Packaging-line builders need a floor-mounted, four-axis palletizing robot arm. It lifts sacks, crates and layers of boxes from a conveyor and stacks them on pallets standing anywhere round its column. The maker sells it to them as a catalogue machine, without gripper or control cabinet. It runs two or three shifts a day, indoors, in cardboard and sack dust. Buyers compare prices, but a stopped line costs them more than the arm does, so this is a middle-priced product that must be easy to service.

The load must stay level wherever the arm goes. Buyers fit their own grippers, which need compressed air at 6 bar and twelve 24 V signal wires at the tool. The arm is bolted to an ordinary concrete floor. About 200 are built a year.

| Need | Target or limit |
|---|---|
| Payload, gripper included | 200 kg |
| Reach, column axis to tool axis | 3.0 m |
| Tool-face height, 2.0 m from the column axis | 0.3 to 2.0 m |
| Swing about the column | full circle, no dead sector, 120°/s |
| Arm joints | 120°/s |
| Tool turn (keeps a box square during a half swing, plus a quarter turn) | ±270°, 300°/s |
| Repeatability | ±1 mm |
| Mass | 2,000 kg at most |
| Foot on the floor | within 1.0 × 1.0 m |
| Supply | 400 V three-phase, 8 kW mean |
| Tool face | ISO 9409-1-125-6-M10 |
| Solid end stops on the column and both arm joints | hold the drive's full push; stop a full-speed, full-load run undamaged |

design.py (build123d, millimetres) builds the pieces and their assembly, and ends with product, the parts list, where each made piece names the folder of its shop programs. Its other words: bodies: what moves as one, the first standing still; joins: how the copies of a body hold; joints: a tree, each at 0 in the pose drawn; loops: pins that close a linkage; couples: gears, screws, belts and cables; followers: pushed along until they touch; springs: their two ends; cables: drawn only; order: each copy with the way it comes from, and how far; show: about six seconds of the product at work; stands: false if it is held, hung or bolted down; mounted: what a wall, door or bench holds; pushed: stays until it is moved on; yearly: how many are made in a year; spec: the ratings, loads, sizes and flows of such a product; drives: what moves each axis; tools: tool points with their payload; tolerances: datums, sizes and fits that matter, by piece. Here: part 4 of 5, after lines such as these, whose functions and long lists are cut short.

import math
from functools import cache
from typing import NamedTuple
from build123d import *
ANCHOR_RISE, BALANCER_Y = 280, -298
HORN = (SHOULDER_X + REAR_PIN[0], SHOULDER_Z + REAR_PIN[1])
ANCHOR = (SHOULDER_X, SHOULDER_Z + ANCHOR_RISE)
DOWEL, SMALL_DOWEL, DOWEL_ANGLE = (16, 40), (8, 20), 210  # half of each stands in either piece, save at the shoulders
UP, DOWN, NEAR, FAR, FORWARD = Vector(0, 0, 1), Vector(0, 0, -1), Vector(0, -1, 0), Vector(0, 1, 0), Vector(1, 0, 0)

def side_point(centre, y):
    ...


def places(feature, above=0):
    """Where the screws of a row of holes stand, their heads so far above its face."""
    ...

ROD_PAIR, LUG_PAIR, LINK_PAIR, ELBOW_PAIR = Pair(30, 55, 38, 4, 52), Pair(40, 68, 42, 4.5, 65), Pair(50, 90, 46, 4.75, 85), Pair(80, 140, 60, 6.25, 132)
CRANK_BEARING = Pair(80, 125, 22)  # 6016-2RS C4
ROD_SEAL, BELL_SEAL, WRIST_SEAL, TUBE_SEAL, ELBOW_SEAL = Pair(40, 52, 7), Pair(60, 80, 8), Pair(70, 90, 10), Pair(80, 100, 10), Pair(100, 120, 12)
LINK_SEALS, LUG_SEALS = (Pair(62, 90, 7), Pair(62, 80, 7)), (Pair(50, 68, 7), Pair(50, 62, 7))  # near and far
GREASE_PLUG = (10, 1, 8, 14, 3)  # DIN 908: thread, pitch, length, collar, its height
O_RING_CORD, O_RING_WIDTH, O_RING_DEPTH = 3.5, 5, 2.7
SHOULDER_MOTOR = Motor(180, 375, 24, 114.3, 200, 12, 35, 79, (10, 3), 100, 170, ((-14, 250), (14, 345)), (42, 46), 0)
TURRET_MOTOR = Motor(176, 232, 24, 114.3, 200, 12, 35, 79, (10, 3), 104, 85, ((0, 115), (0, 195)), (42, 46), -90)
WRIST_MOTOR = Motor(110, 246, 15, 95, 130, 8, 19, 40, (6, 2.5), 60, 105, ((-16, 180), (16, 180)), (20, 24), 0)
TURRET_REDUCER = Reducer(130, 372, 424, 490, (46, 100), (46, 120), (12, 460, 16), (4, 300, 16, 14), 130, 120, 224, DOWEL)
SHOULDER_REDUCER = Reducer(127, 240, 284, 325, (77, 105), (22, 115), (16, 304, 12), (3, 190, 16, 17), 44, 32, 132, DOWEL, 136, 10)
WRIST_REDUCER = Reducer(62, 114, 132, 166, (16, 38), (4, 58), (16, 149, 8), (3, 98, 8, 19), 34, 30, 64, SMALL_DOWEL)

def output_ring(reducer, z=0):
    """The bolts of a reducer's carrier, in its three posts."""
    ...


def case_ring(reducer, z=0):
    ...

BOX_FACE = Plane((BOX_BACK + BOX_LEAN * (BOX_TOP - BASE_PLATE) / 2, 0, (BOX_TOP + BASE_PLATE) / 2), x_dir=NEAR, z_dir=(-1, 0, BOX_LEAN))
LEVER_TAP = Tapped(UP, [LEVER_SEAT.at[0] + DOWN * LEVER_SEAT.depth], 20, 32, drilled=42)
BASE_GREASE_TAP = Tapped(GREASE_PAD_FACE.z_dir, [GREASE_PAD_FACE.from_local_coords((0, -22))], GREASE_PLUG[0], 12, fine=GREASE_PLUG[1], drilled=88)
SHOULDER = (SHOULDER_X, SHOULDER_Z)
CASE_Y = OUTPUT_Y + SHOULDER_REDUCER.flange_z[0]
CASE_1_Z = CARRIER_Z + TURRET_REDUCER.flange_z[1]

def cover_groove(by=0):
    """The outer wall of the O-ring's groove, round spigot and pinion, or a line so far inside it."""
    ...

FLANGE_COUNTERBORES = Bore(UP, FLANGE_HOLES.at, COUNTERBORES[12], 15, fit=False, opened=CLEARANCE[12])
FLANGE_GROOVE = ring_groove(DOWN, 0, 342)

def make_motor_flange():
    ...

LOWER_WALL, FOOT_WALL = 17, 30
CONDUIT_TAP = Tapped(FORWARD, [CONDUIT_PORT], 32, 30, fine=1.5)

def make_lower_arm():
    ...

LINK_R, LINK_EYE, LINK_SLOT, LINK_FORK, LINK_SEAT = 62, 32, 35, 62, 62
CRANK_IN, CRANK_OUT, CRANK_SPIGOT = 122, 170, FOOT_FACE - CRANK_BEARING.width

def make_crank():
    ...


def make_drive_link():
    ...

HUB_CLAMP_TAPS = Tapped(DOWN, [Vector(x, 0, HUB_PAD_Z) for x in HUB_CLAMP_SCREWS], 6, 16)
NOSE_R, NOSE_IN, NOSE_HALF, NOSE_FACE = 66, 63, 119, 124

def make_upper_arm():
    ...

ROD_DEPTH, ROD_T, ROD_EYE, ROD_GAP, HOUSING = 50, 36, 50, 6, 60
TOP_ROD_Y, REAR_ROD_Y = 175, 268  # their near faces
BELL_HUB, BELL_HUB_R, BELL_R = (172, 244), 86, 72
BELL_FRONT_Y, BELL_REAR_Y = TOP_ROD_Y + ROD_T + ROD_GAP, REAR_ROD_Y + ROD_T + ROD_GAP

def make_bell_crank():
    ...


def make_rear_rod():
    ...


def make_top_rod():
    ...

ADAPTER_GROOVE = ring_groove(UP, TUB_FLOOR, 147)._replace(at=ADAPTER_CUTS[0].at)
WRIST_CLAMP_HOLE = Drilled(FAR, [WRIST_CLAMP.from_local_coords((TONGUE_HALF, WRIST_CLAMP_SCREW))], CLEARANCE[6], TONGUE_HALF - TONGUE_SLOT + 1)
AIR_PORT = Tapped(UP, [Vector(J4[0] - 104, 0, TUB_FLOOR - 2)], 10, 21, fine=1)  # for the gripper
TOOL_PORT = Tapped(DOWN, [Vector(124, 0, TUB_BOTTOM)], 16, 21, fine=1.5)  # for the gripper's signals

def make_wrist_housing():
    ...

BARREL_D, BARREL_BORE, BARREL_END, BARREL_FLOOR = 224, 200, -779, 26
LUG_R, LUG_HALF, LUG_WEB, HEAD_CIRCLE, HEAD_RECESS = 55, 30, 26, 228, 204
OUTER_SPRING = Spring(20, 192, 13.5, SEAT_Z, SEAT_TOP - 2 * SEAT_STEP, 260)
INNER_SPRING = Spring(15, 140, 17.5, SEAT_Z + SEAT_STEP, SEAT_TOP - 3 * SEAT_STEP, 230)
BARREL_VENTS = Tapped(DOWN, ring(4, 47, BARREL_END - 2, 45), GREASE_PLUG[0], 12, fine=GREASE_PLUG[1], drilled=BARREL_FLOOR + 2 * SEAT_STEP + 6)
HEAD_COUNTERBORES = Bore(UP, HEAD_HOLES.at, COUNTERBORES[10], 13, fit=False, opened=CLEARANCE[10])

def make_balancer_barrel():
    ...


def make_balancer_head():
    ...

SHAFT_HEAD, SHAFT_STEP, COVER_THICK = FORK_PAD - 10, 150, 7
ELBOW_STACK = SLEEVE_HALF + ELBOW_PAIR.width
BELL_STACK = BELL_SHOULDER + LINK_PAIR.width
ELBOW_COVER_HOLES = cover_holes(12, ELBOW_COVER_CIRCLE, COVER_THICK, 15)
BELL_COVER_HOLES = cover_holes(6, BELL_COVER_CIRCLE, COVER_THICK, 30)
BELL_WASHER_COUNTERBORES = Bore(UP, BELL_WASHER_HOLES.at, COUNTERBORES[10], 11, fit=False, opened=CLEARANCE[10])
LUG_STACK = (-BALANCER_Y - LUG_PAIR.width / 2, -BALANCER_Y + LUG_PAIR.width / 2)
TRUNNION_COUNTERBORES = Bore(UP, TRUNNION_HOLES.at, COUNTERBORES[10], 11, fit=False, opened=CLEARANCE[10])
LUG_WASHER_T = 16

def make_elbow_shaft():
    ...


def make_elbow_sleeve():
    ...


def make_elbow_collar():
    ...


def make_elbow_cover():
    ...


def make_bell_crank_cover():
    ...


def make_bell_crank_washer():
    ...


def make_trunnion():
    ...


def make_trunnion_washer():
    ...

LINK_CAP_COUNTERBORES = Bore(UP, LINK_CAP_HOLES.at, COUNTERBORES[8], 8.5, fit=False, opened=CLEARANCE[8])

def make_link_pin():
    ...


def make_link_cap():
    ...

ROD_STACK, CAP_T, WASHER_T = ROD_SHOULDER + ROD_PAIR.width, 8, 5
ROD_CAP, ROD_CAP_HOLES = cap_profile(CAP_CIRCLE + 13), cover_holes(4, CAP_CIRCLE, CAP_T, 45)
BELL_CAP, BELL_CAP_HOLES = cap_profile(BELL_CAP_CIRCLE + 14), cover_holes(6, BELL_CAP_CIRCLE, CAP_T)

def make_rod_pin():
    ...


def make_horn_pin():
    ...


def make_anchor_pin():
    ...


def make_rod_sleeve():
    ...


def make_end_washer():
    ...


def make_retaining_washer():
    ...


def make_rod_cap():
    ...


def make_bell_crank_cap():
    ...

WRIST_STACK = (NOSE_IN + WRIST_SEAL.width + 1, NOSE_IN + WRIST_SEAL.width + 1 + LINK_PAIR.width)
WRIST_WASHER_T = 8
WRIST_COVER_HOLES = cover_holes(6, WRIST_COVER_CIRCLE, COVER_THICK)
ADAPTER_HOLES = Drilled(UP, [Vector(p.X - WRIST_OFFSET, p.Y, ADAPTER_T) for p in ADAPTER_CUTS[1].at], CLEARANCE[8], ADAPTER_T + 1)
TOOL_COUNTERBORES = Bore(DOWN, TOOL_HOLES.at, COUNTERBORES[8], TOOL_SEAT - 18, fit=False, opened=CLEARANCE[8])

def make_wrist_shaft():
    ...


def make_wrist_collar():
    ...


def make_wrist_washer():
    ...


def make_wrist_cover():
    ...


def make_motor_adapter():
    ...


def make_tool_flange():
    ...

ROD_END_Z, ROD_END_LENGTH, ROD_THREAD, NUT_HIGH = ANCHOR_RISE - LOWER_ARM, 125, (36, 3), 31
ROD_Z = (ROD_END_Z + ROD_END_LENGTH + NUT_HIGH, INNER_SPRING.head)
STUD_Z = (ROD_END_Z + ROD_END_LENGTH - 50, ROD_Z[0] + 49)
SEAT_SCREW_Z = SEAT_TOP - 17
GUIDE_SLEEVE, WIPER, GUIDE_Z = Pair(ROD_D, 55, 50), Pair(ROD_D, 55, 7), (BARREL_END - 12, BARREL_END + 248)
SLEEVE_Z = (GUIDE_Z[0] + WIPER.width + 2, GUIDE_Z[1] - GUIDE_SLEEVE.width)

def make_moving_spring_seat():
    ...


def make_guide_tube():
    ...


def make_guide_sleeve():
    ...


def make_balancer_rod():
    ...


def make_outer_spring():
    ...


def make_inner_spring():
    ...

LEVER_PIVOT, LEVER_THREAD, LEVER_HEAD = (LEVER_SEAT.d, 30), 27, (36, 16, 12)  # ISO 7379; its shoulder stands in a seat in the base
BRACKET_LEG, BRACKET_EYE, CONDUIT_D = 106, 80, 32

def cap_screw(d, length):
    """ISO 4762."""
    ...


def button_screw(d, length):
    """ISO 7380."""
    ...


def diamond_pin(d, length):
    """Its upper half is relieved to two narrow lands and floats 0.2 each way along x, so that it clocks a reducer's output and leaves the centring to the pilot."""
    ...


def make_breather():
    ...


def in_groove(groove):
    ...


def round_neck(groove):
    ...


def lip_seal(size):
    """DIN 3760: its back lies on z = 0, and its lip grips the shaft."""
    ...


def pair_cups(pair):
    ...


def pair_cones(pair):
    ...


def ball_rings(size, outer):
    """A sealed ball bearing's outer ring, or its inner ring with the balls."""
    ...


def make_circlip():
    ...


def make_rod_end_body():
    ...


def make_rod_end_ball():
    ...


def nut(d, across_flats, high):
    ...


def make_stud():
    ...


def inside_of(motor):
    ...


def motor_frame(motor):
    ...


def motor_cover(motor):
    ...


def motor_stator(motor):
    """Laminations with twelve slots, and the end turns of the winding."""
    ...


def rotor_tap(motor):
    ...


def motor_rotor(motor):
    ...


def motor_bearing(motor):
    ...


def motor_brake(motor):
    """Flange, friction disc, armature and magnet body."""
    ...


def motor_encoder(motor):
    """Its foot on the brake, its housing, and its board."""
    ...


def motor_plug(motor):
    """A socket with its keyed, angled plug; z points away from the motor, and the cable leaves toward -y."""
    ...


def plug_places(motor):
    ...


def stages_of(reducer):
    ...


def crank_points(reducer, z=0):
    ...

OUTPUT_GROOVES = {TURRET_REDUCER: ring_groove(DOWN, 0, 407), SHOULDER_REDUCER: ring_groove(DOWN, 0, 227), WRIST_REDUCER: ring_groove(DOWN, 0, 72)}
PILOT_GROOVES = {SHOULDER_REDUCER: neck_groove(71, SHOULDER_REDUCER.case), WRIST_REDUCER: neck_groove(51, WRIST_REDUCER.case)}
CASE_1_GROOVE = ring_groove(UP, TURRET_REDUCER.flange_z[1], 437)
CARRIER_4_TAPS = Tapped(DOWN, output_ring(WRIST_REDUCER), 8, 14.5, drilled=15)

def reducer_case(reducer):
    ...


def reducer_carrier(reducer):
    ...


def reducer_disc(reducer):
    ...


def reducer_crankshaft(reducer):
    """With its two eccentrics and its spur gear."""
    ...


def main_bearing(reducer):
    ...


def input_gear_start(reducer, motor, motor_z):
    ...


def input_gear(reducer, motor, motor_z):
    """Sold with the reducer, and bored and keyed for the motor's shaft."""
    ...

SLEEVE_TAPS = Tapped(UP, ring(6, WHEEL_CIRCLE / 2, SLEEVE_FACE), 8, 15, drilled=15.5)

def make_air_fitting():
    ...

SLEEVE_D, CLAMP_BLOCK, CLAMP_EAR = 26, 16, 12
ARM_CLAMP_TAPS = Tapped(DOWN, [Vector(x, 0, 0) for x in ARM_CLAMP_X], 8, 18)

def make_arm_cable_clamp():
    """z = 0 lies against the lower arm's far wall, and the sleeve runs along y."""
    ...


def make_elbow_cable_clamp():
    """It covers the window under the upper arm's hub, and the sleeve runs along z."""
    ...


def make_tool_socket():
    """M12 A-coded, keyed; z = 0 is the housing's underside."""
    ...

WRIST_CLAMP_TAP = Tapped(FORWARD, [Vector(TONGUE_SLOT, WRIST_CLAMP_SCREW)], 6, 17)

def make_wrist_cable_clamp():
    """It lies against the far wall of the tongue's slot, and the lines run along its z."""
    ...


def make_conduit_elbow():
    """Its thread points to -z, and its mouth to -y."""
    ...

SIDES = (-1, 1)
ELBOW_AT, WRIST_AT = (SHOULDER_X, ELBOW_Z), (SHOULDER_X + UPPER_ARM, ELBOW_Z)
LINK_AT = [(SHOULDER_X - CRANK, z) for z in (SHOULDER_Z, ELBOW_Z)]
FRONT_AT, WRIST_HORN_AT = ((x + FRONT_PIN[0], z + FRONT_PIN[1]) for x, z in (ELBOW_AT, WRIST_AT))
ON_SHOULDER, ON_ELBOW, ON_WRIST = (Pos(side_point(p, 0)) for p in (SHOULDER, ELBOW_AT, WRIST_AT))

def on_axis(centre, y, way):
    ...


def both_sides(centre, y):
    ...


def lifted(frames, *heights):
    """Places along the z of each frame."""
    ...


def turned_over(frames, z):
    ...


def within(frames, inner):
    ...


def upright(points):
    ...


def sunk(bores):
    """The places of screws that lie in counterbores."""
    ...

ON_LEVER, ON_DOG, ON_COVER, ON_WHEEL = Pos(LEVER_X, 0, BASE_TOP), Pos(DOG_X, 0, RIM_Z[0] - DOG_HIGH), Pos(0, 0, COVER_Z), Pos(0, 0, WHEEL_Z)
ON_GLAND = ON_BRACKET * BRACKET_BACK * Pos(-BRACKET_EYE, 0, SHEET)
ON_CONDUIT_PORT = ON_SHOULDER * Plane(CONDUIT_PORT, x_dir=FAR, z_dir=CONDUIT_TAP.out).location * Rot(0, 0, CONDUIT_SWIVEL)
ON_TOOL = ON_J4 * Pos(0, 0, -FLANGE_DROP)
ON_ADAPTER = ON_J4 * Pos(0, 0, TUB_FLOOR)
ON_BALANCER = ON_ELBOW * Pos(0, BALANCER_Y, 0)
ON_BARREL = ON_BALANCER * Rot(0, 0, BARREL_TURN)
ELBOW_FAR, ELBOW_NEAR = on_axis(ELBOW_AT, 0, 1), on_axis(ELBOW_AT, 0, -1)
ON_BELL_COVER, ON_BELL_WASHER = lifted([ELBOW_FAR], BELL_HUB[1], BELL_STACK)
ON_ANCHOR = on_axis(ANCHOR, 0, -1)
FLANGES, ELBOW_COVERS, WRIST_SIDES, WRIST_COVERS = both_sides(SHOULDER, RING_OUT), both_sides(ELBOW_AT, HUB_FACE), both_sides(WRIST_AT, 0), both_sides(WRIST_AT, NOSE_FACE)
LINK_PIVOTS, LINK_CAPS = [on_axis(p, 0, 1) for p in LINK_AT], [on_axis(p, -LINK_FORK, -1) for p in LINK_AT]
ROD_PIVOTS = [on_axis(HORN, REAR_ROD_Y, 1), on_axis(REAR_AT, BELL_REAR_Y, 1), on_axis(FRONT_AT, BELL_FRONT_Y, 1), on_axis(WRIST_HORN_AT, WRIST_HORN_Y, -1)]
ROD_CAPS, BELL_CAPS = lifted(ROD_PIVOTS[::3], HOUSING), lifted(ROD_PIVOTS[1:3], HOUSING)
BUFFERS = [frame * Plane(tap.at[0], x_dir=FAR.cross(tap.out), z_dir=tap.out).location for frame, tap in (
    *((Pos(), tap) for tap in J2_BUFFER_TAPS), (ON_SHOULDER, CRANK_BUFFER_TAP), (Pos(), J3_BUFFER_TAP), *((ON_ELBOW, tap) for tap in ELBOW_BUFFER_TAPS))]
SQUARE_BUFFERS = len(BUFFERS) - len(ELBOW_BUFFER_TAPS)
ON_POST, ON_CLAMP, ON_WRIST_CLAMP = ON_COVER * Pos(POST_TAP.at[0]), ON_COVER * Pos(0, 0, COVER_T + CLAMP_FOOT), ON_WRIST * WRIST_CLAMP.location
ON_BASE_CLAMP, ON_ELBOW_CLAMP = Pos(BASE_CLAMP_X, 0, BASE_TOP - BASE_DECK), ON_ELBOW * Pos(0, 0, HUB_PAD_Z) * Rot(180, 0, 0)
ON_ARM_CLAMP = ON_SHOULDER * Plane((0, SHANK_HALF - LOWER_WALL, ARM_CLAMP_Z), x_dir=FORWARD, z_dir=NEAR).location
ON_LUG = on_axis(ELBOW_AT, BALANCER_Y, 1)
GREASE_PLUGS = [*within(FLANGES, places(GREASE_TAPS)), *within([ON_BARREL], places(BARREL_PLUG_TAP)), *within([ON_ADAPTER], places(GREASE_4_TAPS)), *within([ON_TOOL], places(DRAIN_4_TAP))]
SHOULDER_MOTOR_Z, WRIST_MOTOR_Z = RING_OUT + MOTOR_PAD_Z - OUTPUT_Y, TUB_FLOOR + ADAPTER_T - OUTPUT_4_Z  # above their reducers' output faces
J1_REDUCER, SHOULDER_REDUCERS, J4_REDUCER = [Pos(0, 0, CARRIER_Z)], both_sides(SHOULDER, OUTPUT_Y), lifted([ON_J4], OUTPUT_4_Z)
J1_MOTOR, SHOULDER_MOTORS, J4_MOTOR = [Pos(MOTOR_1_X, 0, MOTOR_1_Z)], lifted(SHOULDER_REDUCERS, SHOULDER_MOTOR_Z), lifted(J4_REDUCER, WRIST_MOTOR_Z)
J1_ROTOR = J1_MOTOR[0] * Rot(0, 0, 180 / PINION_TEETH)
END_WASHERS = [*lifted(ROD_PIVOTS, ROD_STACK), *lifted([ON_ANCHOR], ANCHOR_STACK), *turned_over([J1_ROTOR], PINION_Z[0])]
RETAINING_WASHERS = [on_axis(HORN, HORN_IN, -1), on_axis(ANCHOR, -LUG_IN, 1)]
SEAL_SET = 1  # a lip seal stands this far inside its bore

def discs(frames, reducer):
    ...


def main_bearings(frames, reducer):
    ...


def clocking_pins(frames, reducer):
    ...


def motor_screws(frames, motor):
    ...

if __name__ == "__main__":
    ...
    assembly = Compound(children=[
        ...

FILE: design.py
        *[place * lip_seal(stages_of(SHOULDER_REDUCER).seal) for place in lifted(SHOULDER_REDUCERS, SHOULDER_REDUCER.case_z[0] + SEAL_SET)],  # Shoulder reducer seal
        *[place * input_gear(SHOULDER_REDUCER, SHOULDER_MOTOR, SHOULDER_MOTOR_Z) for place in SHOULDER_REDUCERS],  # Shoulder input gear
        *[place * cap_screw(10, 45) for place in turned_over(SHOULDER_REDUCERS, input_gear_start(SHOULDER_REDUCER, SHOULDER_MOTOR, SHOULDER_MOTOR_Z))],  # Shoulder input gear screw
        *[place * in_groove(OUTPUT_GROOVES[SHOULDER_REDUCER]) for place in SHOULDER_REDUCERS],  # Shoulder carrier O-ring
        *[place * round_neck(PILOT_GROOVES[SHOULDER_REDUCER]) for place in SHOULDER_REDUCERS],  # Shoulder case O-ring
        *[place * cap_screw(16, 150) for place in within(SHOULDER_REDUCERS, upright(output_ring(SHOULDER_REDUCER, SHOULDER_REDUCER.length)))],  # Shoulder carrier screw
        *[place * cap_screw(12, 50) for place in within(SHOULDER_REDUCERS, upright(case_ring(SHOULDER_REDUCER, SHOULDER_REDUCER.flange_z[1])))],  # Shoulder case screw
        *[place * make_motor_flange() for place in FLANGES],  # Motor flange
        *[place * in_groove(FLANGE_GROOVE) for place in FLANGES],  # Flange O-ring
        *[place * cap_screw(12, 70) for place in within(FLANGES, sunk(FLANGE_COUNTERBORES))],  # Motor flange screw
        *[place * motor_frame(SHOULDER_MOTOR) for place in SHOULDER_MOTORS],  # Shoulder motor frame
        *[place * motor_cover(SHOULDER_MOTOR) for place in SHOULDER_MOTORS],  # Shoulder motor cover
        *[place * motor_stator(SHOULDER_MOTOR) for place in SHOULDER_MOTORS],  # Shoulder motor stator
        *[place * motor_rotor(SHOULDER_MOTOR) for place in SHOULDER_MOTORS],  # Shoulder motor rotor
        *[place * motor_bearing(SHOULDER_MOTOR) for place in lifted(SHOULDER_MOTORS, *inside_of(SHOULDER_MOTOR).bearing_z)],  # Shoulder motor bearing
        *[place * motor_brake(SHOULDER_MOTOR) for place in SHOULDER_MOTORS],  # Shoulder brake
        *[place * motor_encoder(SHOULDER_MOTOR) for place in SHOULDER_MOTORS],  # Shoulder encoder
        *[place * motor_plug(SHOULDER_MOTOR) for place in within(SHOULDER_MOTORS, plug_places(SHOULDER_MOTOR))],  # Shoulder motor plug

        ON_SHOULDER * make_lower_arm(),  # Lower arm-1
        ON_CONDUIT_PORT * make_conduit_elbow(),  # Conduit elbow-1
        ON_ARM_CLAMP * make_arm_cable_clamp(),  # Arm cable clamp-1
        *[ON_ARM_CLAMP * place * cap_screw(8, 30) for place in places(ARM_CLAMP_TAPS, LOWER_WALL)],  # Arm clamp screw
        ON_SHOULDER * make_crank(),  # Crank-1
        on_axis(SHOULDER, CRANK_SPIGOT, 1) * ball_rings(CRANK_BEARING, outer=True),  # Crank bearing outer ring-1
        on_axis(SHOULDER, CRANK_SPIGOT, 1) * ball_rings(CRANK_BEARING, outer=False),  # Crank bearing inner ring-1
        Pos(side_point(LINK_AT[0], 0)) * make_drive_link(),  # Drive link-1
        *[place * pair_cups(LINK_PAIR) for place in LINK_PIVOTS],  # Link bearing cups
        *[place * pair_cones(LINK_PAIR) for place in LINK_PIVOTS],  # Link bearing cones
        *[place * make_circlip() for place in turned_over(LINK_PIVOTS, -LINK_PAIR.cups / 2)],  # Link circlip
        *[place * lip_seal(LINK_SEALS[0]) for place in lifted(LINK_PIVOTS, SEAL_SET - LINK_EYE)],  # Link near seal
        *[place * lip_seal(LINK_SEALS[1]) for place in turned_over(LINK_PIVOTS, LINK_EYE - SEAL_SET)],  # Link far seal
        *[place * make_link_pin() for place in LINK_PIVOTS],  # Link pin
        *[place * make_link_cap() for place in LINK_CAPS],  # Link cap
        *[place * cap_screw(8, 20) for place in within(LINK_CAPS, sunk(LINK_CAP_COUNTERBORES))],  # Link cap screw

        ON_ELBOW * make_upper_arm(),  # Upper arm-1
        ON_ELBOW_CLAMP * make_elbow_cable_clamp(),  # Elbow cable clamp-1
        *[ON_ELBOW * place * cap_screw(6, 25) for place in places(HUB_CLAMP_TAPS, CLAMP_EAR)],  # Elbow clamp screw
        ELBOW_FAR * make_elbow_shaft(),  # Elbow shaft-1
        ELBOW_FAR * make_elbow_sleeve(),  # Elbow sleeve-1
        ELBOW_FAR * make_elbow_collar(),  # Elbow collar-1
        *[place * pair_cups(ELBOW_PAIR) for place in both_sides(ELBOW_AT, ELBOW_STACK - ELBOW_PAIR.width / 2)],  # Elbow bearing cups
        *[place * pair_cones(ELBOW_PAIR) for place in both_sides(ELBOW_AT, ELBOW_STACK - ELBOW_PAIR.width / 2)],  # Elbow bearing cones
        *[place * make_elbow_cover() for place in ELBOW_COVERS],  # Elbow cover
        *[place * lip_seal(ELBOW_SEAL) for place in turned_over(ELBOW_COVERS, COVER_THICK - SEAL_SET)],  # Elbow seal
        *[place * cap_screw(6, 20) for place in within(ELBOW_COVERS, places(ELBOW_COVER_HOLES))],  # Elbow cover screw
        ELBOW_NEAR * make_trunnion(),  # Trunnion-1
        *[ELBOW_NEAR * place * cap_screw(10, 30) for place in sunk(TRUNNION_COUNTERBORES)],  # Trunnion screw
        ELBOW_NEAR * Pos(0, 0, LUG_STACK[1]) * make_trunnion_washer(),  # Trunnion washer-1
        ELBOW_NEAR * Pos(0, 0, LUG_STACK[1] + LUG_WASHER_T) * cap_screw(16, 200),  # Elbow shaft screw-1

        ON_ELBOW * make_bell_crank(),  # Bell crank-1
        ELBOW_FAR * Pos(0, 0, BELL_STACK - LINK_PAIR.width / 2) * pair_cups(LINK_PAIR),  # Bell crank bearing cups-1
        ELBOW_FAR * Pos(0, 0, BELL_STACK - LINK_PAIR.width / 2) * pair_cones(LINK_PAIR),  # Bell crank bearing cones-1
        *[place * lip_seal(BELL_SEAL) for place in lifted([ELBOW_FAR], BELL_HUB[0] + SEAL_SET) + turned_over([ON_BELL_COVER], COVER_THICK - SEAL_SET)],  # Bell crank seal
        ON_BELL_WASHER * make_bell_crank_washer(),  # Bell crank washer-1
        *[ON_BELL_WASHER * place * cap_screw(10, 30) for place in sunk(BELL_WASHER_COUNTERBORES)],  # Bell crank washer screw
        ON_BELL_COVER * make_bell_crank_cover(),  # Bell crank cover-1
        *[ON_BELL_COVER * place * cap_screw(6, 20) for place in places(BELL_COVER_HOLES)],  # Bell crank cover screw
        Pos(side_point(HORN, REAR_ROD_Y)) * make_rear_rod(),  # Rear rod-1
        Pos(side_point(FRONT_AT, TOP_ROD_Y)) * make_top_rod(),  # Top rod-1
        ROD_PIVOTS[0] * make_horn_pin(),  # Horn pin-1
        *[place * make_rod_pin() for place in ROD_PIVOTS[1:]],  # Rod pin
        *[place * make_rod_sleeve() for place in ROD_PIVOTS[1:]],  # Rod sleeve
        *[place * lip_seal(ROD_SEAL) for place in lifted(ROD_PIVOTS, SEAL_SET)],  # Rod seal
        *[place * pair_cups(ROD_PAIR) for place in lifted(ROD_PIVOTS, ROD_STACK - ROD_PAIR.width / 2)],  # Rod bearing cups
        *[place * pair_cones(ROD_PAIR) for place in lifted(ROD_PIVOTS, ROD_STACK - ROD_PAIR.width / 2)],  # Rod bearing cones
        *[place * make_end_washer() for place in END_WASHERS],  # End washer
        *[place * cap_screw(10, 20) for place in lifted(END_WASHERS, WASHER_T)],  # End screw
        *[place * make_retaining_washer() for place in RETAINING_WASHERS],  # Retaining washer
        *[place * cap_screw(10, 20) for place in lifted(RETAINING_WASHERS, WASHER_T)],  # Retaining screw
        *[place * make_rod_cap() for place in ROD_CAPS],  # Rod cap
        *[place * button_screw(6, 20) for place in within(ROD_CAPS, places(ROD_CAP_HOLES))],  # Rod cap screw
        *[place * make_bell_crank_cap() for place in BELL_CAPS],  # Bell crank cap
        *[place * cap_screw(6, 20) for place in within(BELL_CAPS, places(BELL_CAP_HOLES))],  # Bell crank cap screw

        ON_WRIST * make_wrist_housing(),  # Wrist housing-1
        WRIST_SIDES[1] * make_wrist_shaft(),  # Wrist shaft-1
        *[place * make_wrist_collar() for place in WRIST_SIDES],  # Wrist collar
        *[place * lip_seal(WRIST_SEAL) for place in lifted(WRIST_SIDES, NOSE_IN + SEAL_SET / 2)],  # Wrist seal
        *[place * pair_cups(LINK_PAIR) for place in lifted(WRIST_SIDES, sum(WRIST_STACK) / 2)],  # Wrist bearing cups
        *[place * pair_cones(LINK_PAIR) for place in lifted(WRIST_SIDES, sum(WRIST_STACK) / 2)],  # Wrist bearing cones
        *[place * make_wrist_washer() for place in lifted(WRIST_SIDES, WRIST_STACK[1])],  # Wrist washer
        *[place * cap_screw(12, 30) for place in lifted(WRIST_SIDES, WRIST_STACK[1] + WRIST_WASHER_T)],  # Wrist shaft screw
        *[place * make_wrist_cover() for place in WRIST_COVERS],  # Wrist cover
        *[place * cap_screw(6, 20) for place in within(WRIST_COVERS, places(WRIST_COVER_HOLES))],  # Wrist cover screw
        *[ON_WRIST * place * make_air_fitting() for place in places(AIR_PORT)],  # Air outlet
        *[ON_WRIST * place * make_tool_socket() for place in places(TOOL_PORT)],  # Tool socket
        ON_WRIST_CLAMP * make_wrist_cable_clamp(),  # Wrist cable clamp-1
        *[ON_WRIST * place * cap_screw(6, 45) for place in places(WRIST_CLAMP_HOLE)],  # Wrist cable clamp screw
        *[place * reducer_case(WRIST_REDUCER) for place in J4_REDUCER],  # J4 reducer case
        *[place * reducer_carrier(WRIST_REDUCER) for place in J4_REDUCER],  # J4 reducer carrier
        *[place * reducer_disc(WRIST_REDUCER) for place in discs(J4_REDUCER, WRIST_REDUCER)],  # J4 cycloid disc
        *[place * reducer_crankshaft(WRIST_REDUCER) for place in within(J4_REDUCER, upright(crank_points(WRIST_REDUCER)))],  # J4 reducer crankshaft
        *[place * main_bearing(WRIST_REDUCER) for place in main_bearings(J4_REDUCER, WRIST_REDUCER)],  # J4 main bearing
        *[place * lip_seal(stages_of(WRIST_REDUCER).seal) for place in lifted(J4_REDUCER, WRIST_REDUCER.case_z[0] + SEAL_SET)],  # J4 reducer seal
        *[place * input_gear(WRIST_REDUCER, WRIST_MOTOR, WRIST_MOTOR_Z) for place in J4_REDUCER],  # J4 input gear
        *[place * cap_screw(6, 16) for place in turned_over(J4_REDUCER, input_gear_start(WRIST_REDUCER, WRIST_MOTOR, WRIST_MOTOR_Z))],  # J4 input gear screw
        *[place * cap_screw(8, 35) for place in turned_over(within(J4_REDUCER, upright(case_ring(WRIST_REDUCER))), WRIST_REDUCER.flange_z[0])],  # J4 case screw
        *[place * round_neck(PILOT_GROOVES[WRIST_REDUCER]) for place in J4_REDUCER],  # J4 case O-ring
        *[place * in_groove(OUTPUT_GROOVES[WRIST_REDUCER]) for place in J4_REDUCER],  # J4 carrier O-ring
        ON_ADAPTER * make_motor_adapter(),  # Motor adapter-1
        ON_WRIST * in_groove(ADAPTER_GROOVE),  # Adapter O-ring-1
        *[ON_ADAPTER * place * cap_screw(8, 35) for place in places(ADAPTER_HOLES)],  # Adapter screw
        *[place * motor_frame(WRIST_MOTOR) for place in J4_MOTOR],  # J4 motor frame
        *[place * motor_cover(WRIST_MOTOR) for place in J4_MOTOR],  # J4 motor cover
        *[place * motor_stator(WRIST_MOTOR) for place in J4_MOTOR],  # J4 motor stator
        *[place * motor_rotor(WRIST_MOTOR) for place in J4_MOTOR],  # J4 motor rotor
        *[place * motor_bearing(WRIST_MOTOR) for place in lifted(J4_MOTOR, *inside_of(WRIST_MOTOR).bearing_z)],  # J4 motor bearing
        *[place * motor_brake(WRIST_MOTOR) for place in J4_MOTOR],  # J4 brake
        *[place * motor_encoder(WRIST_MOTOR) for place in J4_MOTOR],  # J4 encoder
        *[place * motor_plug(WRIST_MOTOR) for place in within(J4_MOTOR, plug_places(WRIST_MOTOR))],  # J4 motor plug
        *[place * in_groove(inside_of(WRIST_MOTOR).groove) for place in J4_MOTOR],  # J4 motor O-ring
        *[place * cap_screw(8, 25) for place in motor_screws(J4_MOTOR, WRIST_MOTOR)],  # J4 motor screw
        ON_TOOL * make_tool_flange(),  # Tool flange-1
        *[place * diamond_pin(*SMALL_DOWEL) for place in clocking_pins(J4_REDUCER, WRIST_REDUCER)],  # Tool flange dowel
        *[ON_TOOL * place * cap_screw(8, 30) for place in sunk(TOOL_COUNTERBORES)],  # Tool flange screw

        ON_BARREL * make_balancer_barrel(),  # Balancer barrel-1
        ON_BALANCER * make_balancer_head(),  # Balancer head-1
        *[ON_BALANCER * place * cap_screw(10, 30) for place in sunk(HEAD_COUNTERBORES)],  # Balancer head screw
        on_axis(ELBOW_AT, BALANCER_Y, -1) * pair_cups(LUG_PAIR),  # Balancer bearing cups-1
        on_axis(ELBOW_AT, BALANCER_Y, -1) * pair_cones(LUG_PAIR),  # Balancer bearing cones-1
        *[place * lip_seal(LUG_SEALS[0]) for place in lifted([ON_LUG], SEAL_SET - LUG_HALF)],  # Balancer near seal
        *[place * lip_seal(LUG_SEALS[1]) for place in turned_over([ON_LUG], LUG_HALF - SEAL_SET)],  # Balancer far seal
        *[ON_BARREL * place * make_breather() for place in places(BARREL_VENTS)],  # Breather
        ON_BALANCER * make_guide_tube(),  # Guide tube-1
        *[place * make_guide_sleeve() for place in lifted([ON_BALANCER], *SLEEVE_Z)],  # Guide sleeve
        *[place * lip_seal(WIPER) for place in turned_over([ON_BALANCER], GUIDE_Z[0] + SEAL_SET + WIPER.width)],  # Rod wiper
        ON_BALANCER * Pos(0, 0, OUTER_SPRING.foot) * make_outer_spring(),  # Outer spring-1
        ON_BALANCER * Pos(0, 0, INNER_SPRING.foot) * make_inner_spring(),  # Inner spring-1
        ON_BALANCER * make_moving_spring_seat(),  # Moving spring seat-1
        ON_BALANCER * Pos(0, 0, SEAT_SCREW_Z) * cap_screw(16, 40),  # Spring seat screw-1
        ON_BALANCER * make_balancer_rod(),  # Balancer rod-1
        ON_BALANCER * make_stud(),  # Rod end stud-1
        ON_BALANCER * Pos(0, 0, ROD_Z[0] - NUT_HIGH) * nut(ROD_THREAD[0], 55, NUT_HIGH),  # Rod end nut-1
        ON_BALANCER * Pos(0, 0, ROD_END_Z) * make_rod_end_body(),  # Rod end-1
        on_axis(ANCHOR, BALANCER_Y, -1) * make_rod_end_ball(),  # Rod end ball-1
        ON_ANCHOR * make_anchor_pin(),  # Anchor pin-1
    ])


# ======== The product
ORANGE, BLACK, STEEL, GROUND, BLACKENED = "#dd7e2c paint", "black paint", "steel", "ground steel", "blackened steel"
IRON, ALUMINIUM, C45, CRMO, GEAR_STEEL = "ductile iron", "aluminium A356", "steel C45", "alloy steel 42CrMo4", "case-hardening steel 16MnCr5"
AXIS_Y, AXIS_Z = [0, 1, 0], [0, 0, 1]
SHOULDER_RATIO, WRIST_RATIO, TURRET_RATIO = 144, 81, 33.14


def xyz(vector):
    return [round(v, 3) for v in vector]


def one(name, number=1):
    return f"{name}-{number}"


def row(name, count=1, which=0):
    """The copies of one piece in one joint: which counts the joints that share the piece."""
    return [one(name, which * count + k + 1) for k in range(count)]


def each(*names, number=1):
    return [one(name, number) for name in names]


def made(material, finish, *names):
    return {name: {"folder": name.lower().replace(" ", "_"), "material": material, "finish": finish} for name in names}


def bought(name, grams, finish=STEEL, material=C45, threads=()):
    return {"bought": name, "grams": grams, "finish": finish, "material": material, **({"threads": list(threads)} if threads else {})}


def screws(size, *names, finish=BLACKENED, locked=False):
    return {name: {"bought": f"ISO4762 {size}, class 12.9" + ", thread lock" * locked, "finish": finish} for name in names}


def thread(male, d, pitch, z_from, z_to):
    return {"male": male, "d": d, "pitch": pitch, "from": [0, 0, z_from], "to": [0, 0, z_to]}


def tapped(holes):
    return [{"male": False, "d": holes.d, "pitch": holes.pitch, "from": xyz(p), "to": xyz(p - holes.out * holes.depth)} for p in holes.at]


def seal_piece(size, grams):
    return bought(f"rotary shaft seal {size.bore} x {size.od} x {size.width}, type A, nbr", grams, "black rubber", "rubber NBR")


def o_ring_piece(d):
    """For a groove whose outer wall has this diameter."""
    return bought(f"O-ring {d - 2 * O_RING_CORD:g} x {O_RING_CORD}, NBR", round(0.037 * d), "black rubber", "rubber NBR")


def pair_pieces(joint, series, size, cups, cones):
    name = f"matched taper roller bearing pair {series}, back to back, {size.bore} x {size.od} x {size.width}"
    return {f"{joint} bearing {part}": bought(name, grams, GROUND, "bearing steel 100Cr6") for part, grams in (("cups", cups), ("cones", cones))}


MOTOR_PARTS = {"motor frame": (1, BLACK, "aluminium A380"), "motor cover": (1, BLACK, "aluminium A380"), "motor stator": (1, "copper", "electrical steel M270-35A"), "motor rotor": (1, STEEL, CRMO),
               "motor bearing": (2, GROUND, "bearing steel 100Cr6"), "brake": (1, "zinc steel", C45), "encoder": (1, "dark grey plastic", "PBT-GF30"), "motor plug": (2, "black plastic", "zinc")}
CASE_PARTS, CARRIER_PARTS = {"reducer case": 1, "main bearing": 2, "reducer seal": 1}, {"reducer carrier": 1, "cycloid disc": 2, "reducer crankshaft": 3}


def motor_pieces(joint, motor, rating, *grams):
    name = f"AC servo motor {rating}, with shaft seal, multi-turn absolute encoder and thermistor"
    pieces = {f"{joint} {part}": bought(name, weight, finish, material) for (part, (_, finish, material)), weight in zip(MOTOR_PARTS.items(), grams)}
    pieces[f"{joint} motor rotor"]["threads"] = tapped(rotor_tap(motor))
    return pieces


def reducer_pieces(joint, name, paint, input_parts, *grams):
    pieces = {f"{joint} {part}": bought(name, weight, GROUND, CRMO) for part, weight in zip([*CASE_PARTS, *CARRIER_PARTS, *input_parts], grams)}
    pieces[f"{joint} reducer case"]["finish"] = paint
    pieces[f"{joint} reducer seal"].update(finish="black rubber", material="rubber NBR")
    return pieces


def parts_of(joint, parts, which=0):
    return [copy for part, count in parts.items() for copy in row(f"{joint} {part}", count, which)]


def motor_unit(joint, which=0):
    return parts_of(joint, {part: count for part, (count, *_) in MOTOR_PARTS.items()}, which)


def motor_body(joint, which=0):
    return [copy for copy in motor_unit(joint, which) if "rotor" not in copy]


def reducer_unit(joint, which=0):
    return parts_of(joint, CASE_PARTS | CARRIER_PARTS, which)


GROOVES = {
    "J1 carrier": OUTPUT_GROOVES[TURRET_REDUCER], "J1 case": CASE_1_GROOVE, "Motor": inside_of(TURRET_MOTOR).groove,
    "Shoulder carrier": OUTPUT_GROOVES[SHOULDER_REDUCER], "Shoulder case": PILOT_GROOVES[SHOULDER_REDUCER], "Flange": FLANGE_GROOVE,
    "J4 carrier": OUTPUT_GROOVES[WRIST_REDUCER], "J4 case": PILOT_GROOVES[WRIST_REDUCER], "Adapter": ADAPTER_GROOVE, "J4 motor": inside_of(WRIST_MOTOR).groove,
}
PIECES = {
    **made(IRON, BLACK, "Base"),
    **made(IRON, ORANGE, "Turret", "Gear cover", "Motor flange", "Lower arm", "Crank", "Drive link", "Bell crank", "Rear rod", "Top rod", "Balancer barrel", "Balancer head"),
    **made(ALUMINIUM, ORANGE, "Upper arm", "Wrist housing"),
    **made(CRMO, STEEL, "Elbow shaft", "Wrist shaft"),
    **made(CRMO, BLACKENED, "Anchor pin", "Stop lever", "Stop dog"),
    **made(CRMO, ORANGE, "Trunnion", "Link pin", "Rod pin", "Horn pin"),
    **made(C45, STEEL, "Elbow sleeve", "Elbow collar", "Wrist collar", "Rod sleeve", "Wrist washer", "Cable tube", "Guide tube", "Moving spring seat"),
    **made(C45, ORANGE, "Elbow cover", "Bell crank cover", "Bell crank washer", "Trunnion washer", "Link cap", "Rod cap", "Bell crank cap", "Wrist cover", "Motor adapter", "Stop post", "Retaining washer"),
    **made(C45, BLACKENED, "End washer", "Tool flange"),
    **made(GEAR_STEEL, GROUND, "Pinion", "Centre wheel"),
    **made(C45, "chrome", "Balancer rod"),
    **made("spring steel", BLACKENED, "Outer spring", "Inner spring"),
    **made("mild steel S235", BLACK, "Connector plate", "Conduit bracket", "Cable tray"),

    **motor_pieces("J1", TURRET_MOTOR, "5 kW 400 V, 23.9 N m at 2000 rpm, 3000 rpm at most, brake 24 V 35 N m", 4200, 1900, 9500, 6900, 350, 3300, 200, 150),
    **motor_pieces("Shoulder", SHOULDER_MOTOR, "7 kW 400 V, 33 N m at 2000 rpm, 3000 rpm at most, brake 24 V 60 N m", 6000, 2800, 13500, 10500, 350, 5200, 200, 150),
    **motor_pieces("J4", WRIST_MOTOR, "2.4 kW 400 V, 7.5 N m at 3000 rpm, 4500 rpm at most, brake 24 V 10 N m", 1700, 700, 3600, 2300, 90, 1100, 200, 40),
    **reducer_pieces("J1", f"hollow cycloidal reducer, 4900 N m, ratio {TURRET_RATIO}", BLACK, ["reducer input sleeve", "input bearing"], 25400, 3400, 450, 81600, 7800, 1900, 5400, 380),
    **reducer_pieces("Shoulder", f"cycloidal reducer, 4400 N m, ratio {SHOULDER_RATIO}", ORANGE, ["input gear"], 10800, 1400, 200, 27800, 3700, 1400, 1000),
    **reducer_pieces("J4", f"cycloidal reducer, 600 N m, ratio {WRIST_RATIO}", ORANGE, ["input gear"], 1900, 100, 25, 3100, 400, 100, 200),
    **pair_pieces("Elbow", 30216, ELBOW_PAIR, 1400, 1900), **pair_pieces("Link", 30210, LINK_PAIR, 440, 720), **pair_pieces("Bell crank", 30210, LINK_PAIR, 440, 720),
    **pair_pieces("Wrist", 30210, LINK_PAIR, 440, 720), **pair_pieces("Rod", 32006, ROD_PAIR, 140, 220), **pair_pieces("Balancer", 32008, LUG_PAIR, 220, 340),
    **{f"Crank bearing {part} ring": bought("deep groove ball bearing 6016-2RS C4, 80 x 125 x 22", 430, GROUND, "bearing steel 100Cr6") for part in ("outer", "inner")},
    "Cable tube seal": seal_piece(TUBE_SEAL, 58), "Elbow seal": seal_piece(ELBOW_SEAL, 82), "Bell crank seal": seal_piece(BELL_SEAL, 39),
    "Wrist seal": seal_piece(WRIST_SEAL, 52), "Rod seal": seal_piece(ROD_SEAL, 13),
    "Link near seal": seal_piece(LINK_SEALS[0], 45), "Link far seal": seal_piece(LINK_SEALS[1], 30),
    "Balancer near seal": seal_piece(LUG_SEALS[0], 25), "Balancer far seal": seal_piece(LUG_SEALS[1], 16),
    "Guide sleeve": bought("self-lubricating plain bush, bronze with graphite plugs, 45 x 55 x 50", 300, "bronze", "phosphor bronze"),
    "Rod wiper": bought("rod wiper 45 x 55 x 7, nbr in a steel case", 15, "black rubber", "rubber NBR"),
    "Breather": bought("sintered bronze breather M10x1", 9, "bronze", "brass C360", [thread(True, *GREASE_PLUG[:2], 0, -GREASE_PLUG[2])]),
    "Dowel pin": bought("dowel pin ISO 8734 16 m6 x 40, hardened", 62, GROUND, "bearing steel 100Cr6"),
    "Diamond pin": bought("diamond locating pin 16 m6 x 40, hardened and ground", 47, GROUND, "bearing steel 100Cr6"),
    "Tool flange dowel": bought("diamond locating pin 8 m6 x 20, hardened and ground", 6, GROUND, "bearing steel 100Cr6"),
    **{f"{name} O-ring": o_ring_piece(groove.d) for name, groove in GROOVES.items()},
    "Gear cover O-ring": o_ring_piece(round(cover_groove().outer_wire().length / math.pi)),
    "Link circlip": bought("bore circlip SB 90, flat wire 3.4 x 2.5, groove 92 x 2.7", 18, BLACKENED, "spring steel"),
    "Stop buffer": bought("polyurethane stop buffer 36 x 36 x 26 with steel back", 70, "#dd7e2c plastic", "TPU"),
    "Elbow buffer": bought("polyurethane stop buffer 36 x 60 x 26 with steel back", 115, "#dd7e2c plastic", "TPU"),
    "J1 buffer": bought("polyurethane stop buffer 48 x 26 on a steel core", 150, "black plastic", "TPU"),
    "Earth lug": bought("ring cable lug DIN 46234 6-6, tinned", 2, "nickel", "copper"),
    "Toothed washer": bought("toothed lock washer DIN 6797 A 6.4", 0.3, "zinc steel", "spring steel"),
    "Grease plug": bought("screw plug DIN908 M10x1 with sealing ring, steel, hexagon socket 5", 7, "zinc steel", threads=[thread(True, *GREASE_PLUG[:2], 0, -GREASE_PLUG[2])]),
    "Taper plug": bought("taper screw plug DIN906 M10x1, steel, hexagon socket 5, with thread sealant", 4, "zinc steel", threads=[{**thread(True, *GREASE_PLUG[:2], 0, -GREASE_PLUG[2]), "taper": "1:16"}]),
    "Stop lever screw": bought("socket head shoulder screw ISO 7379 24 x 30, M20, class 12.9, thread lock", 290, BLACKENED, CRMO, [thread(True, LEVER_TAP.d, LEVER_TAP.pitch, 0, -LEVER_THREAD)]),
    "Power connector": bought("heavy-duty connector, size 24 B, 690 V 70 A, modular: six contacts of 70 A for J2 and J3, six of 40 A for J1 and J4, 8 brake contacts and earth, with cable grip frame", 620, "grey paint", "aluminium A380"),
    "Signal connector": bought("heavy-duty connector, size 10 B, 42 signal contacts, with cable grip frame", 300, "grey paint", "aluminium A380"),
    "Encoder battery box": bought("panel battery box with two lithium cells 3.6 V, each with diode and fuse", 160, "black plastic", "ABS"),
    "Cable clamp": bought("split cable clamp for ten lines of 7.5 to 15 mm, with elastomer insert", 45, "black plastic", "PA6"),
    "Wrist cable clamp": bought("split cable clamp for four lines of 7.5 to 9 mm, with elastomer insert and M6 brass bush", 25, "black plastic", "PA6", tapped(WRIST_CLAMP_TAP)),
    "Base cable clamp": bought("split cable clamp bar for ten lines of 7.5 to 15 mm, with elastomer insert", 200, "black plastic", "PA6"),
    "Arm cable clamp": bought("split cable clamp for a 26 mm sleeve, with elastomer insert and two M8 brass bushes", 140, "black plastic", "PA6", tapped(ARM_CLAMP_TAPS)),
    "Elbow cable clamp": bought("split cable entry plate for a 26 mm sleeve, with elastomer insert", 80, "black plastic", "PA6"),
    "Tube liner": bought("polyethylene liner tube 70 x 2, 255 long", 105, "white plastic", "HDPE"),
    "Tool socket": bought("panel socket M12, A-coded, 12 contacts, 30 V 1.5 A, thread M16x1.5", 22, "nickel", "brass C360", [thread(True, TOOL_PORT.d, TOOL_PORT.pitch, 0, -10)]),
    "Conduit ring": bought("split protector ring for 32 mm conduit", 15, "black plastic", "PA6"),
    "Air inlet": bought("push-in bulkhead union M16x1, 8 mm tube, 10 bar", 30, "nickel", "brass C360", [thread(True, 16, 1, 0, -22)]),
    "Air inlet nut": bought("panel nut M16x1", 5, "nickel", "brass C360", [thread(False, 16, 1, 0, 5)]),
    "Air outlet": bought("push-in pneumatic fitting M10x1, 8 mm tube, straight, 10 bar", 14, "nickel", "brass C360", [thread(True, AIR_PORT.d, AIR_PORT.pitch, 0, -8)]),

    "Conduit gland": bought("conduit fitting M32x1.5, straight, with strain relief", 50, "black plastic", "PA6", [thread(True, CONDUIT_D, CONDUIT_TAP.pitch, 0, -14)]),
    "Conduit gland nut": bought("lock nut M32x1.5", 22, "nickel", "brass C360", [thread(False, CONDUIT_D, CONDUIT_TAP.pitch, 0, 7)]),
    "Conduit elbow": bought("conduit elbow M32x1.5 with swivel thread and strain relief", 70, "black plastic", "PA6", [thread(True, CONDUIT_D, CONDUIT_TAP.pitch, 0, -14)]),
    "Rod end": bought("female rod end SI 35, M36x3, 134 kN", 1250, "zinc steel", threads=[thread(False, *ROD_THREAD, ROD_END_LENGTH, ROD_END_LENGTH - 60)]),
    "Rod end ball": bought("female rod end SI 35, M36x3, 134 kN", 150, GROUND, "bearing steel 100Cr6"),
    "Rod end nut": bought("hexagon nut ISO 8673 M36x3", 390, BLACKENED, threads=[thread(False, *ROD_THREAD, 0, NUT_HIGH)]),
    "Rod end stud": bought("threaded stud DIN 976 M36x3 x 130, 10.9", 930, BLACKENED, CRMO, [thread(True, *ROD_THREAD, *STUD_Z)]),

    **screws("M4x10", "Connector screw"), **screws("M6x10", "Earth screw"), **screws("M6x16", "Plate screw", "Tray screw"), **screws("M6x25", "Cable clamp screw", "Base clamp screw"), **screws("M8x25", "J4 motor screw"),
    **screws("M12x45", "Motor screw"), **screws("M12x50", "Shoulder case screw"), **screws("M16x60", "J1 case screw"),
    **screws("M6x20", "Elbow cover screw", "Bell crank cover screw", "Bell crank cap screw", "Wrist cover screw", finish=ORANGE),
    "Rod cap screw": {"bought": "ISO7380 M6x20, class 12.9", "finish": ORANGE},  # low heads pass the upper arm's side when the crank runs into its stop
    **screws("M8x35", "J4 case screw", "Adapter screw", finish=ORANGE), **screws("M10x30", "Trunnion screw", "Balancer head screw", finish=ORANGE), **screws("M12x70", "Motor flange screw", finish=ORANGE),
    # What turns, takes blows or holds alone is locked.
    **screws("M16x140", "J1 carrier screw", locked=True), **screws("M16x150", "Shoulder carrier screw", locked=True), **screws("M8x50", "Gear cover screw", locked=True),
    **screws("M6x25", "Elbow clamp screw", locked=True), **screws("M8x30", "Arm clamp screw", finish=ORANGE, locked=True),
    **screws("M6x16", "J4 input gear screw", locked=True), **screws("M6x45", "Wrist cable clamp screw", locked=True), **screws("M8x20", "Buffer screw", "Bracket screw", locked=True),
    **screws("M8x30", "Centre wheel screw", "Tool flange screw", locked=True), **screws("M10x20", "End screw", locked=True), **screws("M10x45", "Shoulder input gear screw", locked=True),
    **screws("M12x30", "Wrist shaft screw", locked=True), **screws("M16x45", "Stop dog screw", locked=True), **screws("M12x70", "Stop post screw", locked=True),
    **screws("M16x30", "J1 buffer screw", locked=True), **screws("M16x40", "Spring seat screw", locked=True), **screws("M8x20", "Link cap screw", finish=ORANGE, locked=True),
    **screws("M10x20", "Retaining screw", finish=ORANGE, locked=True), **screws("M10x30", "Bell crank washer screw", finish=ORANGE, locked=True), **screws("M16x200", "Elbow shaft screw", finish=ORANGE, locked=True),
}
PIECES["J1 reducer carrier"]["finish"] = BLACK
PIECES["J4 motor plug"]["finish"] = "nickel"
PIECES["J1 reducer input sleeve"]["threads"] = tapped(SLEEVE_TAPS)
PIECES["J4 reducer carrier"]["threads"] = tapped(CARRIER_4_TAPS)


def buffer(number):
    return [one("Stop buffer", number) if number <= SQUARE_BUFFERS else one("Elbow buffer", number - SQUARE_BUFFERS), one("Buffer screw", number)]


def rod_pin(number):
    """What is fast on the pin of a rod pivot; the first is the turret's."""
    return each("Rod bearing cones", "End washer", "End screw", number=number) + (each("Rod pin", "Rod sleeve", number=number - 1) if number > 1 else ["Horn pin-1"])


def rod_housing(number):
    return each("Rod bearing cups", "Rod seal", number=number)


def link_pin(number):
    return each("Link pin", "Link cap", "Link bearing cones", number=number) + row("Link cap screw", 3, number - 1)


def shoulder_output(which):
    return parts_of("Shoulder", CARRIER_PARTS, which) + row("Shoulder carrier screw", 12, which) + row("Shoulder carrier O-ring", 1, which) + row("Diamond pin", 1, which + 1)


def shoulder_drive(which):
    return [*parts_of("Shoulder", CASE_PARTS, which), *motor_body("Shoulder", which), *each("Shoulder case O-ring", "Motor flange", "Flange O-ring", number=which + 1), *row("Motor O-ring", 1, which + 1),
            *row("Shoulder case screw", 16, which), *row("Motor flange screw", 12, which), *row("Motor screw", 4, which + 1), *row("Grease plug", 2, which)]


DOG_DOWEL_PINS = row("Dowel pin", 2)
BODIES = {
    "base": ["Base-1"],
    "stop lever": ["Stop lever-1"],
    "turret": [*each("Turret", "Stop dog", "Gear cover", "Cable tube seal", "J1 case O-ring", "Motor O-ring", "Conduit bracket", "Conduit gland", "Conduit gland nut", "Anchor pin", "Rod end ball"),
               *each("Gear cover O-ring", "Stop post", "Stop post screw", "Cable clamp"), *row("Cable clamp screw", 2), *row("Retaining washer", 2), *row("Retaining screw", 2),
               *parts_of("J1", CASE_PARTS), *motor_body("J1"), *shoulder_drive(0), *shoulder_drive(1), *rod_pin(1), *buffer(1), *buffer(2), *buffer(4), "End washer-5", "End screw-5",
               "Stop dog screw-1", *DOG_DOWEL_PINS, "Conduit ring-1", *row("J1 case screw", 12), *row("Gear cover screw", 7), *row("Taper plug", 2), *row("Motor screw", 4), *row("Bracket screw", 2)],
    "J1 input": ["J1 reducer input sleeve-1", "Centre wheel-1", *row("Centre wheel screw", 6)],
    "J1 rotor": ["J1 motor rotor-1", "Pinion-1", "End washer-6", "End screw-6"],
    "J2 rotor": each("Shoulder motor rotor", "Shoulder input gear", "Shoulder input gear screw"),
    "J3 rotor": each("Shoulder motor rotor", "Shoulder input gear", "Shoulder input gear screw", number=2),
    "lower arm": [*each("Lower arm", "Conduit elbow", "Arm cable clamp", "Crank bearing outer ring", "Elbow shaft", "Elbow sleeve", "Elbow collar", "Trunnion", "Trunnion washer", "Elbow shaft screw",
                        "Bell crank bearing cones", "Bell crank washer", "Balancer bearing cones"),
                  *shoulder_output(0), *row("Elbow bearing cones", 2), *row("Arm clamp screw", 2), *row("Trunnion screw", 8), *row("Bell crank washer screw", 2)],
    "crank": ["Crank-1", "Crank bearing inner ring-1", *shoulder_output(1), *link_pin(1), *buffer(3)],
    "drive link": ["Drive link-1", *row("Link bearing cups", 2), *row("Link circlip", 2), *row("Link near seal", 2), *row("Link far seal", 2)],
    "upper arm": ["Upper arm-1", "Elbow cable clamp-1", *row("Elbow clamp screw", 2), *link_pin(2), *(copy for k in range(5, 9) for copy in buffer(k)), *row("Elbow cover screw", 24), *row("Wrist cover screw", 12),
                  *(copy for k in (1, 2) for copy in each("Elbow bearing cups", "Elbow cover", "Elbow seal", "Wrist bearing cups", "Wrist seal", "Wrist cover", number=k))],
    "bell crank": [*each("Bell crank", "Bell crank bearing cups", "Bell crank cover"), *rod_housing(2), *rod_housing(3),
                   *row("Bell crank seal", 2), *row("Bell crank cover screw", 6), *row("Bell crank cap", 2), *row("Bell crank cap screw", 12)],
    "rear rod": ["Rear rod-1", "Rod cap-1", *rod_housing(1), *rod_pin(2), *row("Rod cap screw", 4)],
    "top rod": ["Top rod-1", *rod_pin(3), *rod_pin(4)],
    "wrist": [*each("Wrist housing", "Wrist shaft", "Air outlet", "Tool socket", "Motor adapter", "J4 motor O-ring", "J4 case O-ring", "Adapter O-ring", "Wrist cable clamp", "Wrist cable clamp screw"),
              "Rod cap-2", *row("Grease plug", 7)[5:], *rod_housing(4), *parts_of("J4", CASE_PARTS), *motor_body("J4"),
              *(copy for k in (1, 2) for copy in each("Wrist collar", "Wrist bearing cones", "Wrist washer", "Wrist shaft screw", number=k)),
              *row("Rod cap screw", 4, 1), *row("J4 case screw", 16), *row("Adapter screw", 4), *row("J4 motor screw", 4)],
    "J4 rotor": each("J4 motor rotor", "J4 input gear", "J4 input gear screw"),
    "flange": ["Tool flange-1", "Tool flange dowel-1", "Grease plug-8", "J4 carrier O-ring-1", *parts_of("J4", CARRIER_PARTS), *row("Tool flange screw", 9)],
    "balancer": [*each("Balancer barrel", "Balancer head", "Balancer bearing cups", "Balancer near seal", "Balancer far seal", "Guide tube", "Rod wiper", "Outer spring", "Inner spring"),
                 *row("Guide sleeve", 2), *row("Breather", 4), "Grease plug-5", *row("Balancer head screw", 8)],
    "balancer rod": each("Balancer rod", "Moving spring seat", "Spring seat screw", "Rod end stud", "Rod end nut", "Rod end"),
}

PRESSED = [
    ("Cable tube-1", "Base-1"), ("Horn pin-1", "Turret-1"), ("Anchor pin-1", "Turret-1"), ("Guide tube-1", "Balancer barrel-1"), ("Cable tube seal-1", "Gear cover-1"),
    ("Tube liner-1", "Cable tube-1"), *((copy, "Guide tube-1") for copy in (*row("Guide sleeve", 2), "Rod wiper-1")), ("Tool flange dowel-1", "Tool flange-1"),
    *zip(row("Diamond pin", 3) + DOG_DOWEL_PINS, each("Base", "Lower arm", "Crank", "Turret", "Turret")), *((copy, "Balancer head-1") for copy in each("Balancer near seal", "Balancer far seal")),
    ("Crank bearing inner ring-1", "Crank-1"), *((copy, "Elbow shaft-1") for copy in row("Elbow bearing cones", 2)),
    ("Balancer bearing cups-1", "Balancer head-1"), ("Link pin-1", "Crank-1"), ("Link pin-2", "Upper arm-1"),
    *zip(row("Shoulder case O-ring", 2), row("Shoulder reducer case", 2)), ("J4 case O-ring-1", "J4 reducer case-1"),  # stretched into their grooves
    ("Bell crank bearing cups-1", "Bell crank-1"), ("Bell crank seal-1", "Bell crank-1"), ("Bell crank seal-2", "Bell crank cover-1"),
    *((copy, "Upper arm-1") for name in ("Elbow bearing cups", "Wrist bearing cups", "Wrist seal") for copy in row(name, 2)),
    *((copy, "Drive link-1") for name in ("Link bearing cups", "Link near seal", "Link far seal") for copy in row(name, 2)), *zip(row("Link bearing cones", 2), row("Link pin", 2)), *zip(row("Elbow seal", 2), row("Elbow cover", 2)),
    *((copy, housing) for k, housing in enumerate(("Rear rod-1", "Bell crank-1", "Bell crank-1", "Wrist housing-1"), 1) for copy in rod_housing(k)),
]


def hinge(name, on, moves, at, axis=AXIS_Y, **more):
    return {"name": name, "type": "hinge", "on": on, "moves": moves, "at": xyz(at), "axis": axis, **more}


def loop(first, second, centre, y):
    return {"between": [first, second], "at": xyz(side_point(centre, y)), "axis": AXIS_Y}


# The controller also keeps J3 within -55 and +60 degrees of J2, so that the parallelograms never fold; here each axis has its own range
# Buffers stop J1 at 184, J2 at -42 and 77, J3 at -22 and 115.5, and J3 at -57 and +63 from J2. J4 has the controller's limits only.
J2_RANGE, J3_RANGE, STROKE = [-40, 75], [-20, 115], 240
JOINTS = [
    hinge("J1", "base", "turret", (0, 0, CASE_1_Z), AXIS_Z, range=[-180, 180]),
    hinge("J2", "turret", "lower arm", side_point(SHOULDER, -CASE_Y), range=J2_RANGE, after={"J3": 20}),
    hinge("J3", "turret", "crank", side_point(SHOULDER, CASE_Y), range=J3_RANGE, after={"J2": 45}),
    hinge("elbow", "lower arm", "upper arm", side_point(ELBOW_AT, 0)),
    hinge("link pin", "crank", "drive link", side_point(LINK_AT[0], 0)),
    hinge("bell crank pin", "lower arm", "bell crank", side_point(ELBOW_AT, sum(BELL_HUB) / 2)),
    hinge("horn pin", "turret", "rear rod", side_point(HORN, REAR_ROD_Y + HOUSING / 2)),
    hinge("wrist pin", "upper arm", "wrist", side_point(WRIST_AT, 0)),
    hinge("top rod pin", "bell crank", "top rod", side_point(FRONT_AT, BELL_FRONT_Y + HOUSING / 2)),
    hinge("J4", "wrist", "flange", J4_REDUCER[0].position, AXIS_Z, range=[-360, 360]),
    hinge("balancer lug", "lower arm", "balancer", ON_BALANCER.position),
    {"name": "balancer stroke", "type": "slide", "on": "balancer", "moves": "balancer rod", "at": xyz(ON_BALANCER.position + UP * BARREL_END), "axis": xyz(DOWN), "range": [0, STROKE]},
    hinge("stop lever pin", "base", "stop lever", ON_LEVER.position, AXIS_Z, range=[-35, 35]),
    hinge("J1 input", "turret", "J1 input", ON_WHEEL.position, AXIS_Z),
    hinge("J1 rotor", "turret", "J1 rotor", J1_ROTOR.position, AXIS_Z),
    hinge("J2 rotor", "turret", "J2 rotor", SHOULDER_MOTORS[0].position),
    hinge("J3 rotor", "turret", "J3 rotor", SHOULDER_MOTORS[1].position),
    hinge("J4 rotor", "wrist", "J4 rotor", J4_MOTOR[0].position, AXIS_Z),
]


# ---- Order of assembly
def put(copies, way=None, travel=0, **more):
    return {"put": [copies] if isinstance(copies, str) else list(copies), **({"from": xyz(way), "travel": travel} if way else {}), **more}


def group(name, way, travel, *steps, **more):
    return [{"group": name, "steps": list(steps)}, put(f"@{name}", way, travel, **more)]


def pair(joint, number=1):
    return each(f"{joint} bearing cups", f"{joint} bearing cones", number=number)


def fit_buffer(number):
    out = BUFFERS[number - 1].z_axis.direction
    return [put(copy, out, 50) for copy in buffer(number)]


def fit_plug(number):
    return put(one("Grease plug", number), GREASE_PLUGS[number - 1].z_axis.direction, 30)


def fit_retainer(number):
    out = RETAINING_WASHERS[number - 1].z_axis.direction
    return [put(one("Retaining washer", number), out, 20), put(one("Retaining screw", number), out, 40)]


def shoulder_steps(which):
    out, k = FAR * SIDES[which], which + 1
    return [
        *group(f"shoulder reducer {k}", out, 200, put(reducer_unit("Shoulder", which)), put(one("Shoulder case O-ring", k), -out, 90), put(one("Shoulder carrier O-ring", k), -out, 20)),
        put(row("Shoulder case screw", 16, which), out, 80), put(row("Shoulder carrier screw", 12, which), out, 180),
        *group(f"motor flange {k}", out, 80, put(one("Motor flange", k)), put(one("Flange O-ring", k), -out, 20)),
        put(row("Motor flange screw", 12, which), out, 100), put(row("Grease plug", 2, which), out, 40),
        *group(f"shoulder motor {k}", out, 160, put(motor_unit("Shoulder", which)), put(one("Motor O-ring", k + 1), -out, 100),
               put(one("Shoulder input gear", k), -out, 100), put(one("Shoulder input gear screw", k), -out, 60)),
        put(row("Motor screw", 4, k), out, 420),
    ]


def elbow_hub_steps(which):
    out, k = FAR * SIDES[which], which + 1
    return [put(pair("Elbow", k), out, 110), *group(f"elbow cover {k}", out, 50, put(one("Elbow cover", k)), put(one("Elbow seal", k), out, 30)), put(row("Elbow cover screw", 12, which), out, 40)]


def wrist_ear_steps(which):
    out, k = FAR * SIDES[which], which + 1
    return [*(put(copies, out, 120) for copies in (one("Wrist seal", k), one("Wrist collar", k), pair("Wrist", k), one("Wrist washer", k), one("Wrist shaft screw", k), one("Wrist cover", k))),
            put(row("Wrist cover screw", 6, which), out, 50)]


def housing_steps(number):
    into = ROD_PIVOTS[number - 1].z_axis.direction
    return [put(one("Rod seal", number), -into, 30), put(pair("Rod", number), into, 80), *[put(one("Rod sleeve", number - 1), -into, 30)] * (number > 1)]


def closing_steps(number, cap, cap_screws):
    into = ROD_PIVOTS[number - 1].z_axis.direction
    return [*[put(one("Rod pin", number - 1), -into, 100)] * (number > 1), *(put(copies, into, 50) for copies in (one("End washer", number), one("End screw", number), cap, cap_screws))]


PLATE_OUT, GLAND_OUT = BOX_FACE.z_dir, ON_GLAND.z_axis.direction
ORDER = [
    put("Base-1"), put("Cable tube-1", UP, 60), put("Tube liner-1", UP, 270), put("Diamond pin-1", UP, 40), put("Taper plug-3", BASE_GREASE_TAP.out, 30),
    *(put(copies, DOWN, 190) for copies in (*each("Toothed washer", "Earth lug", "Earth screw", "Base cable clamp"), row("Base clamp screw", 2))),
    put("Cable tray-1", DOWN, 40), put(row("Tray screw", 3), DOWN, 50),
    put(row("J1 buffer", 2), UP, 50), put(row("J1 buffer screw", 2), UP, 70), put("Stop lever-1", UP, 40), put("Stop lever screw-1", UP, 90),
    *group("connector plate", PLATE_OUT, 80, put("Connector plate-1"), put(each("Power connector", "Signal connector", "Encoder battery box", "Air inlet"), PLATE_OUT, 60),
           put("Air inlet nut-1", -PLATE_OUT, 50), put(row("Connector screw", 12), PLATE_OUT, 50)),
    put(row("Plate screw", 6), PLATE_OUT, 50),
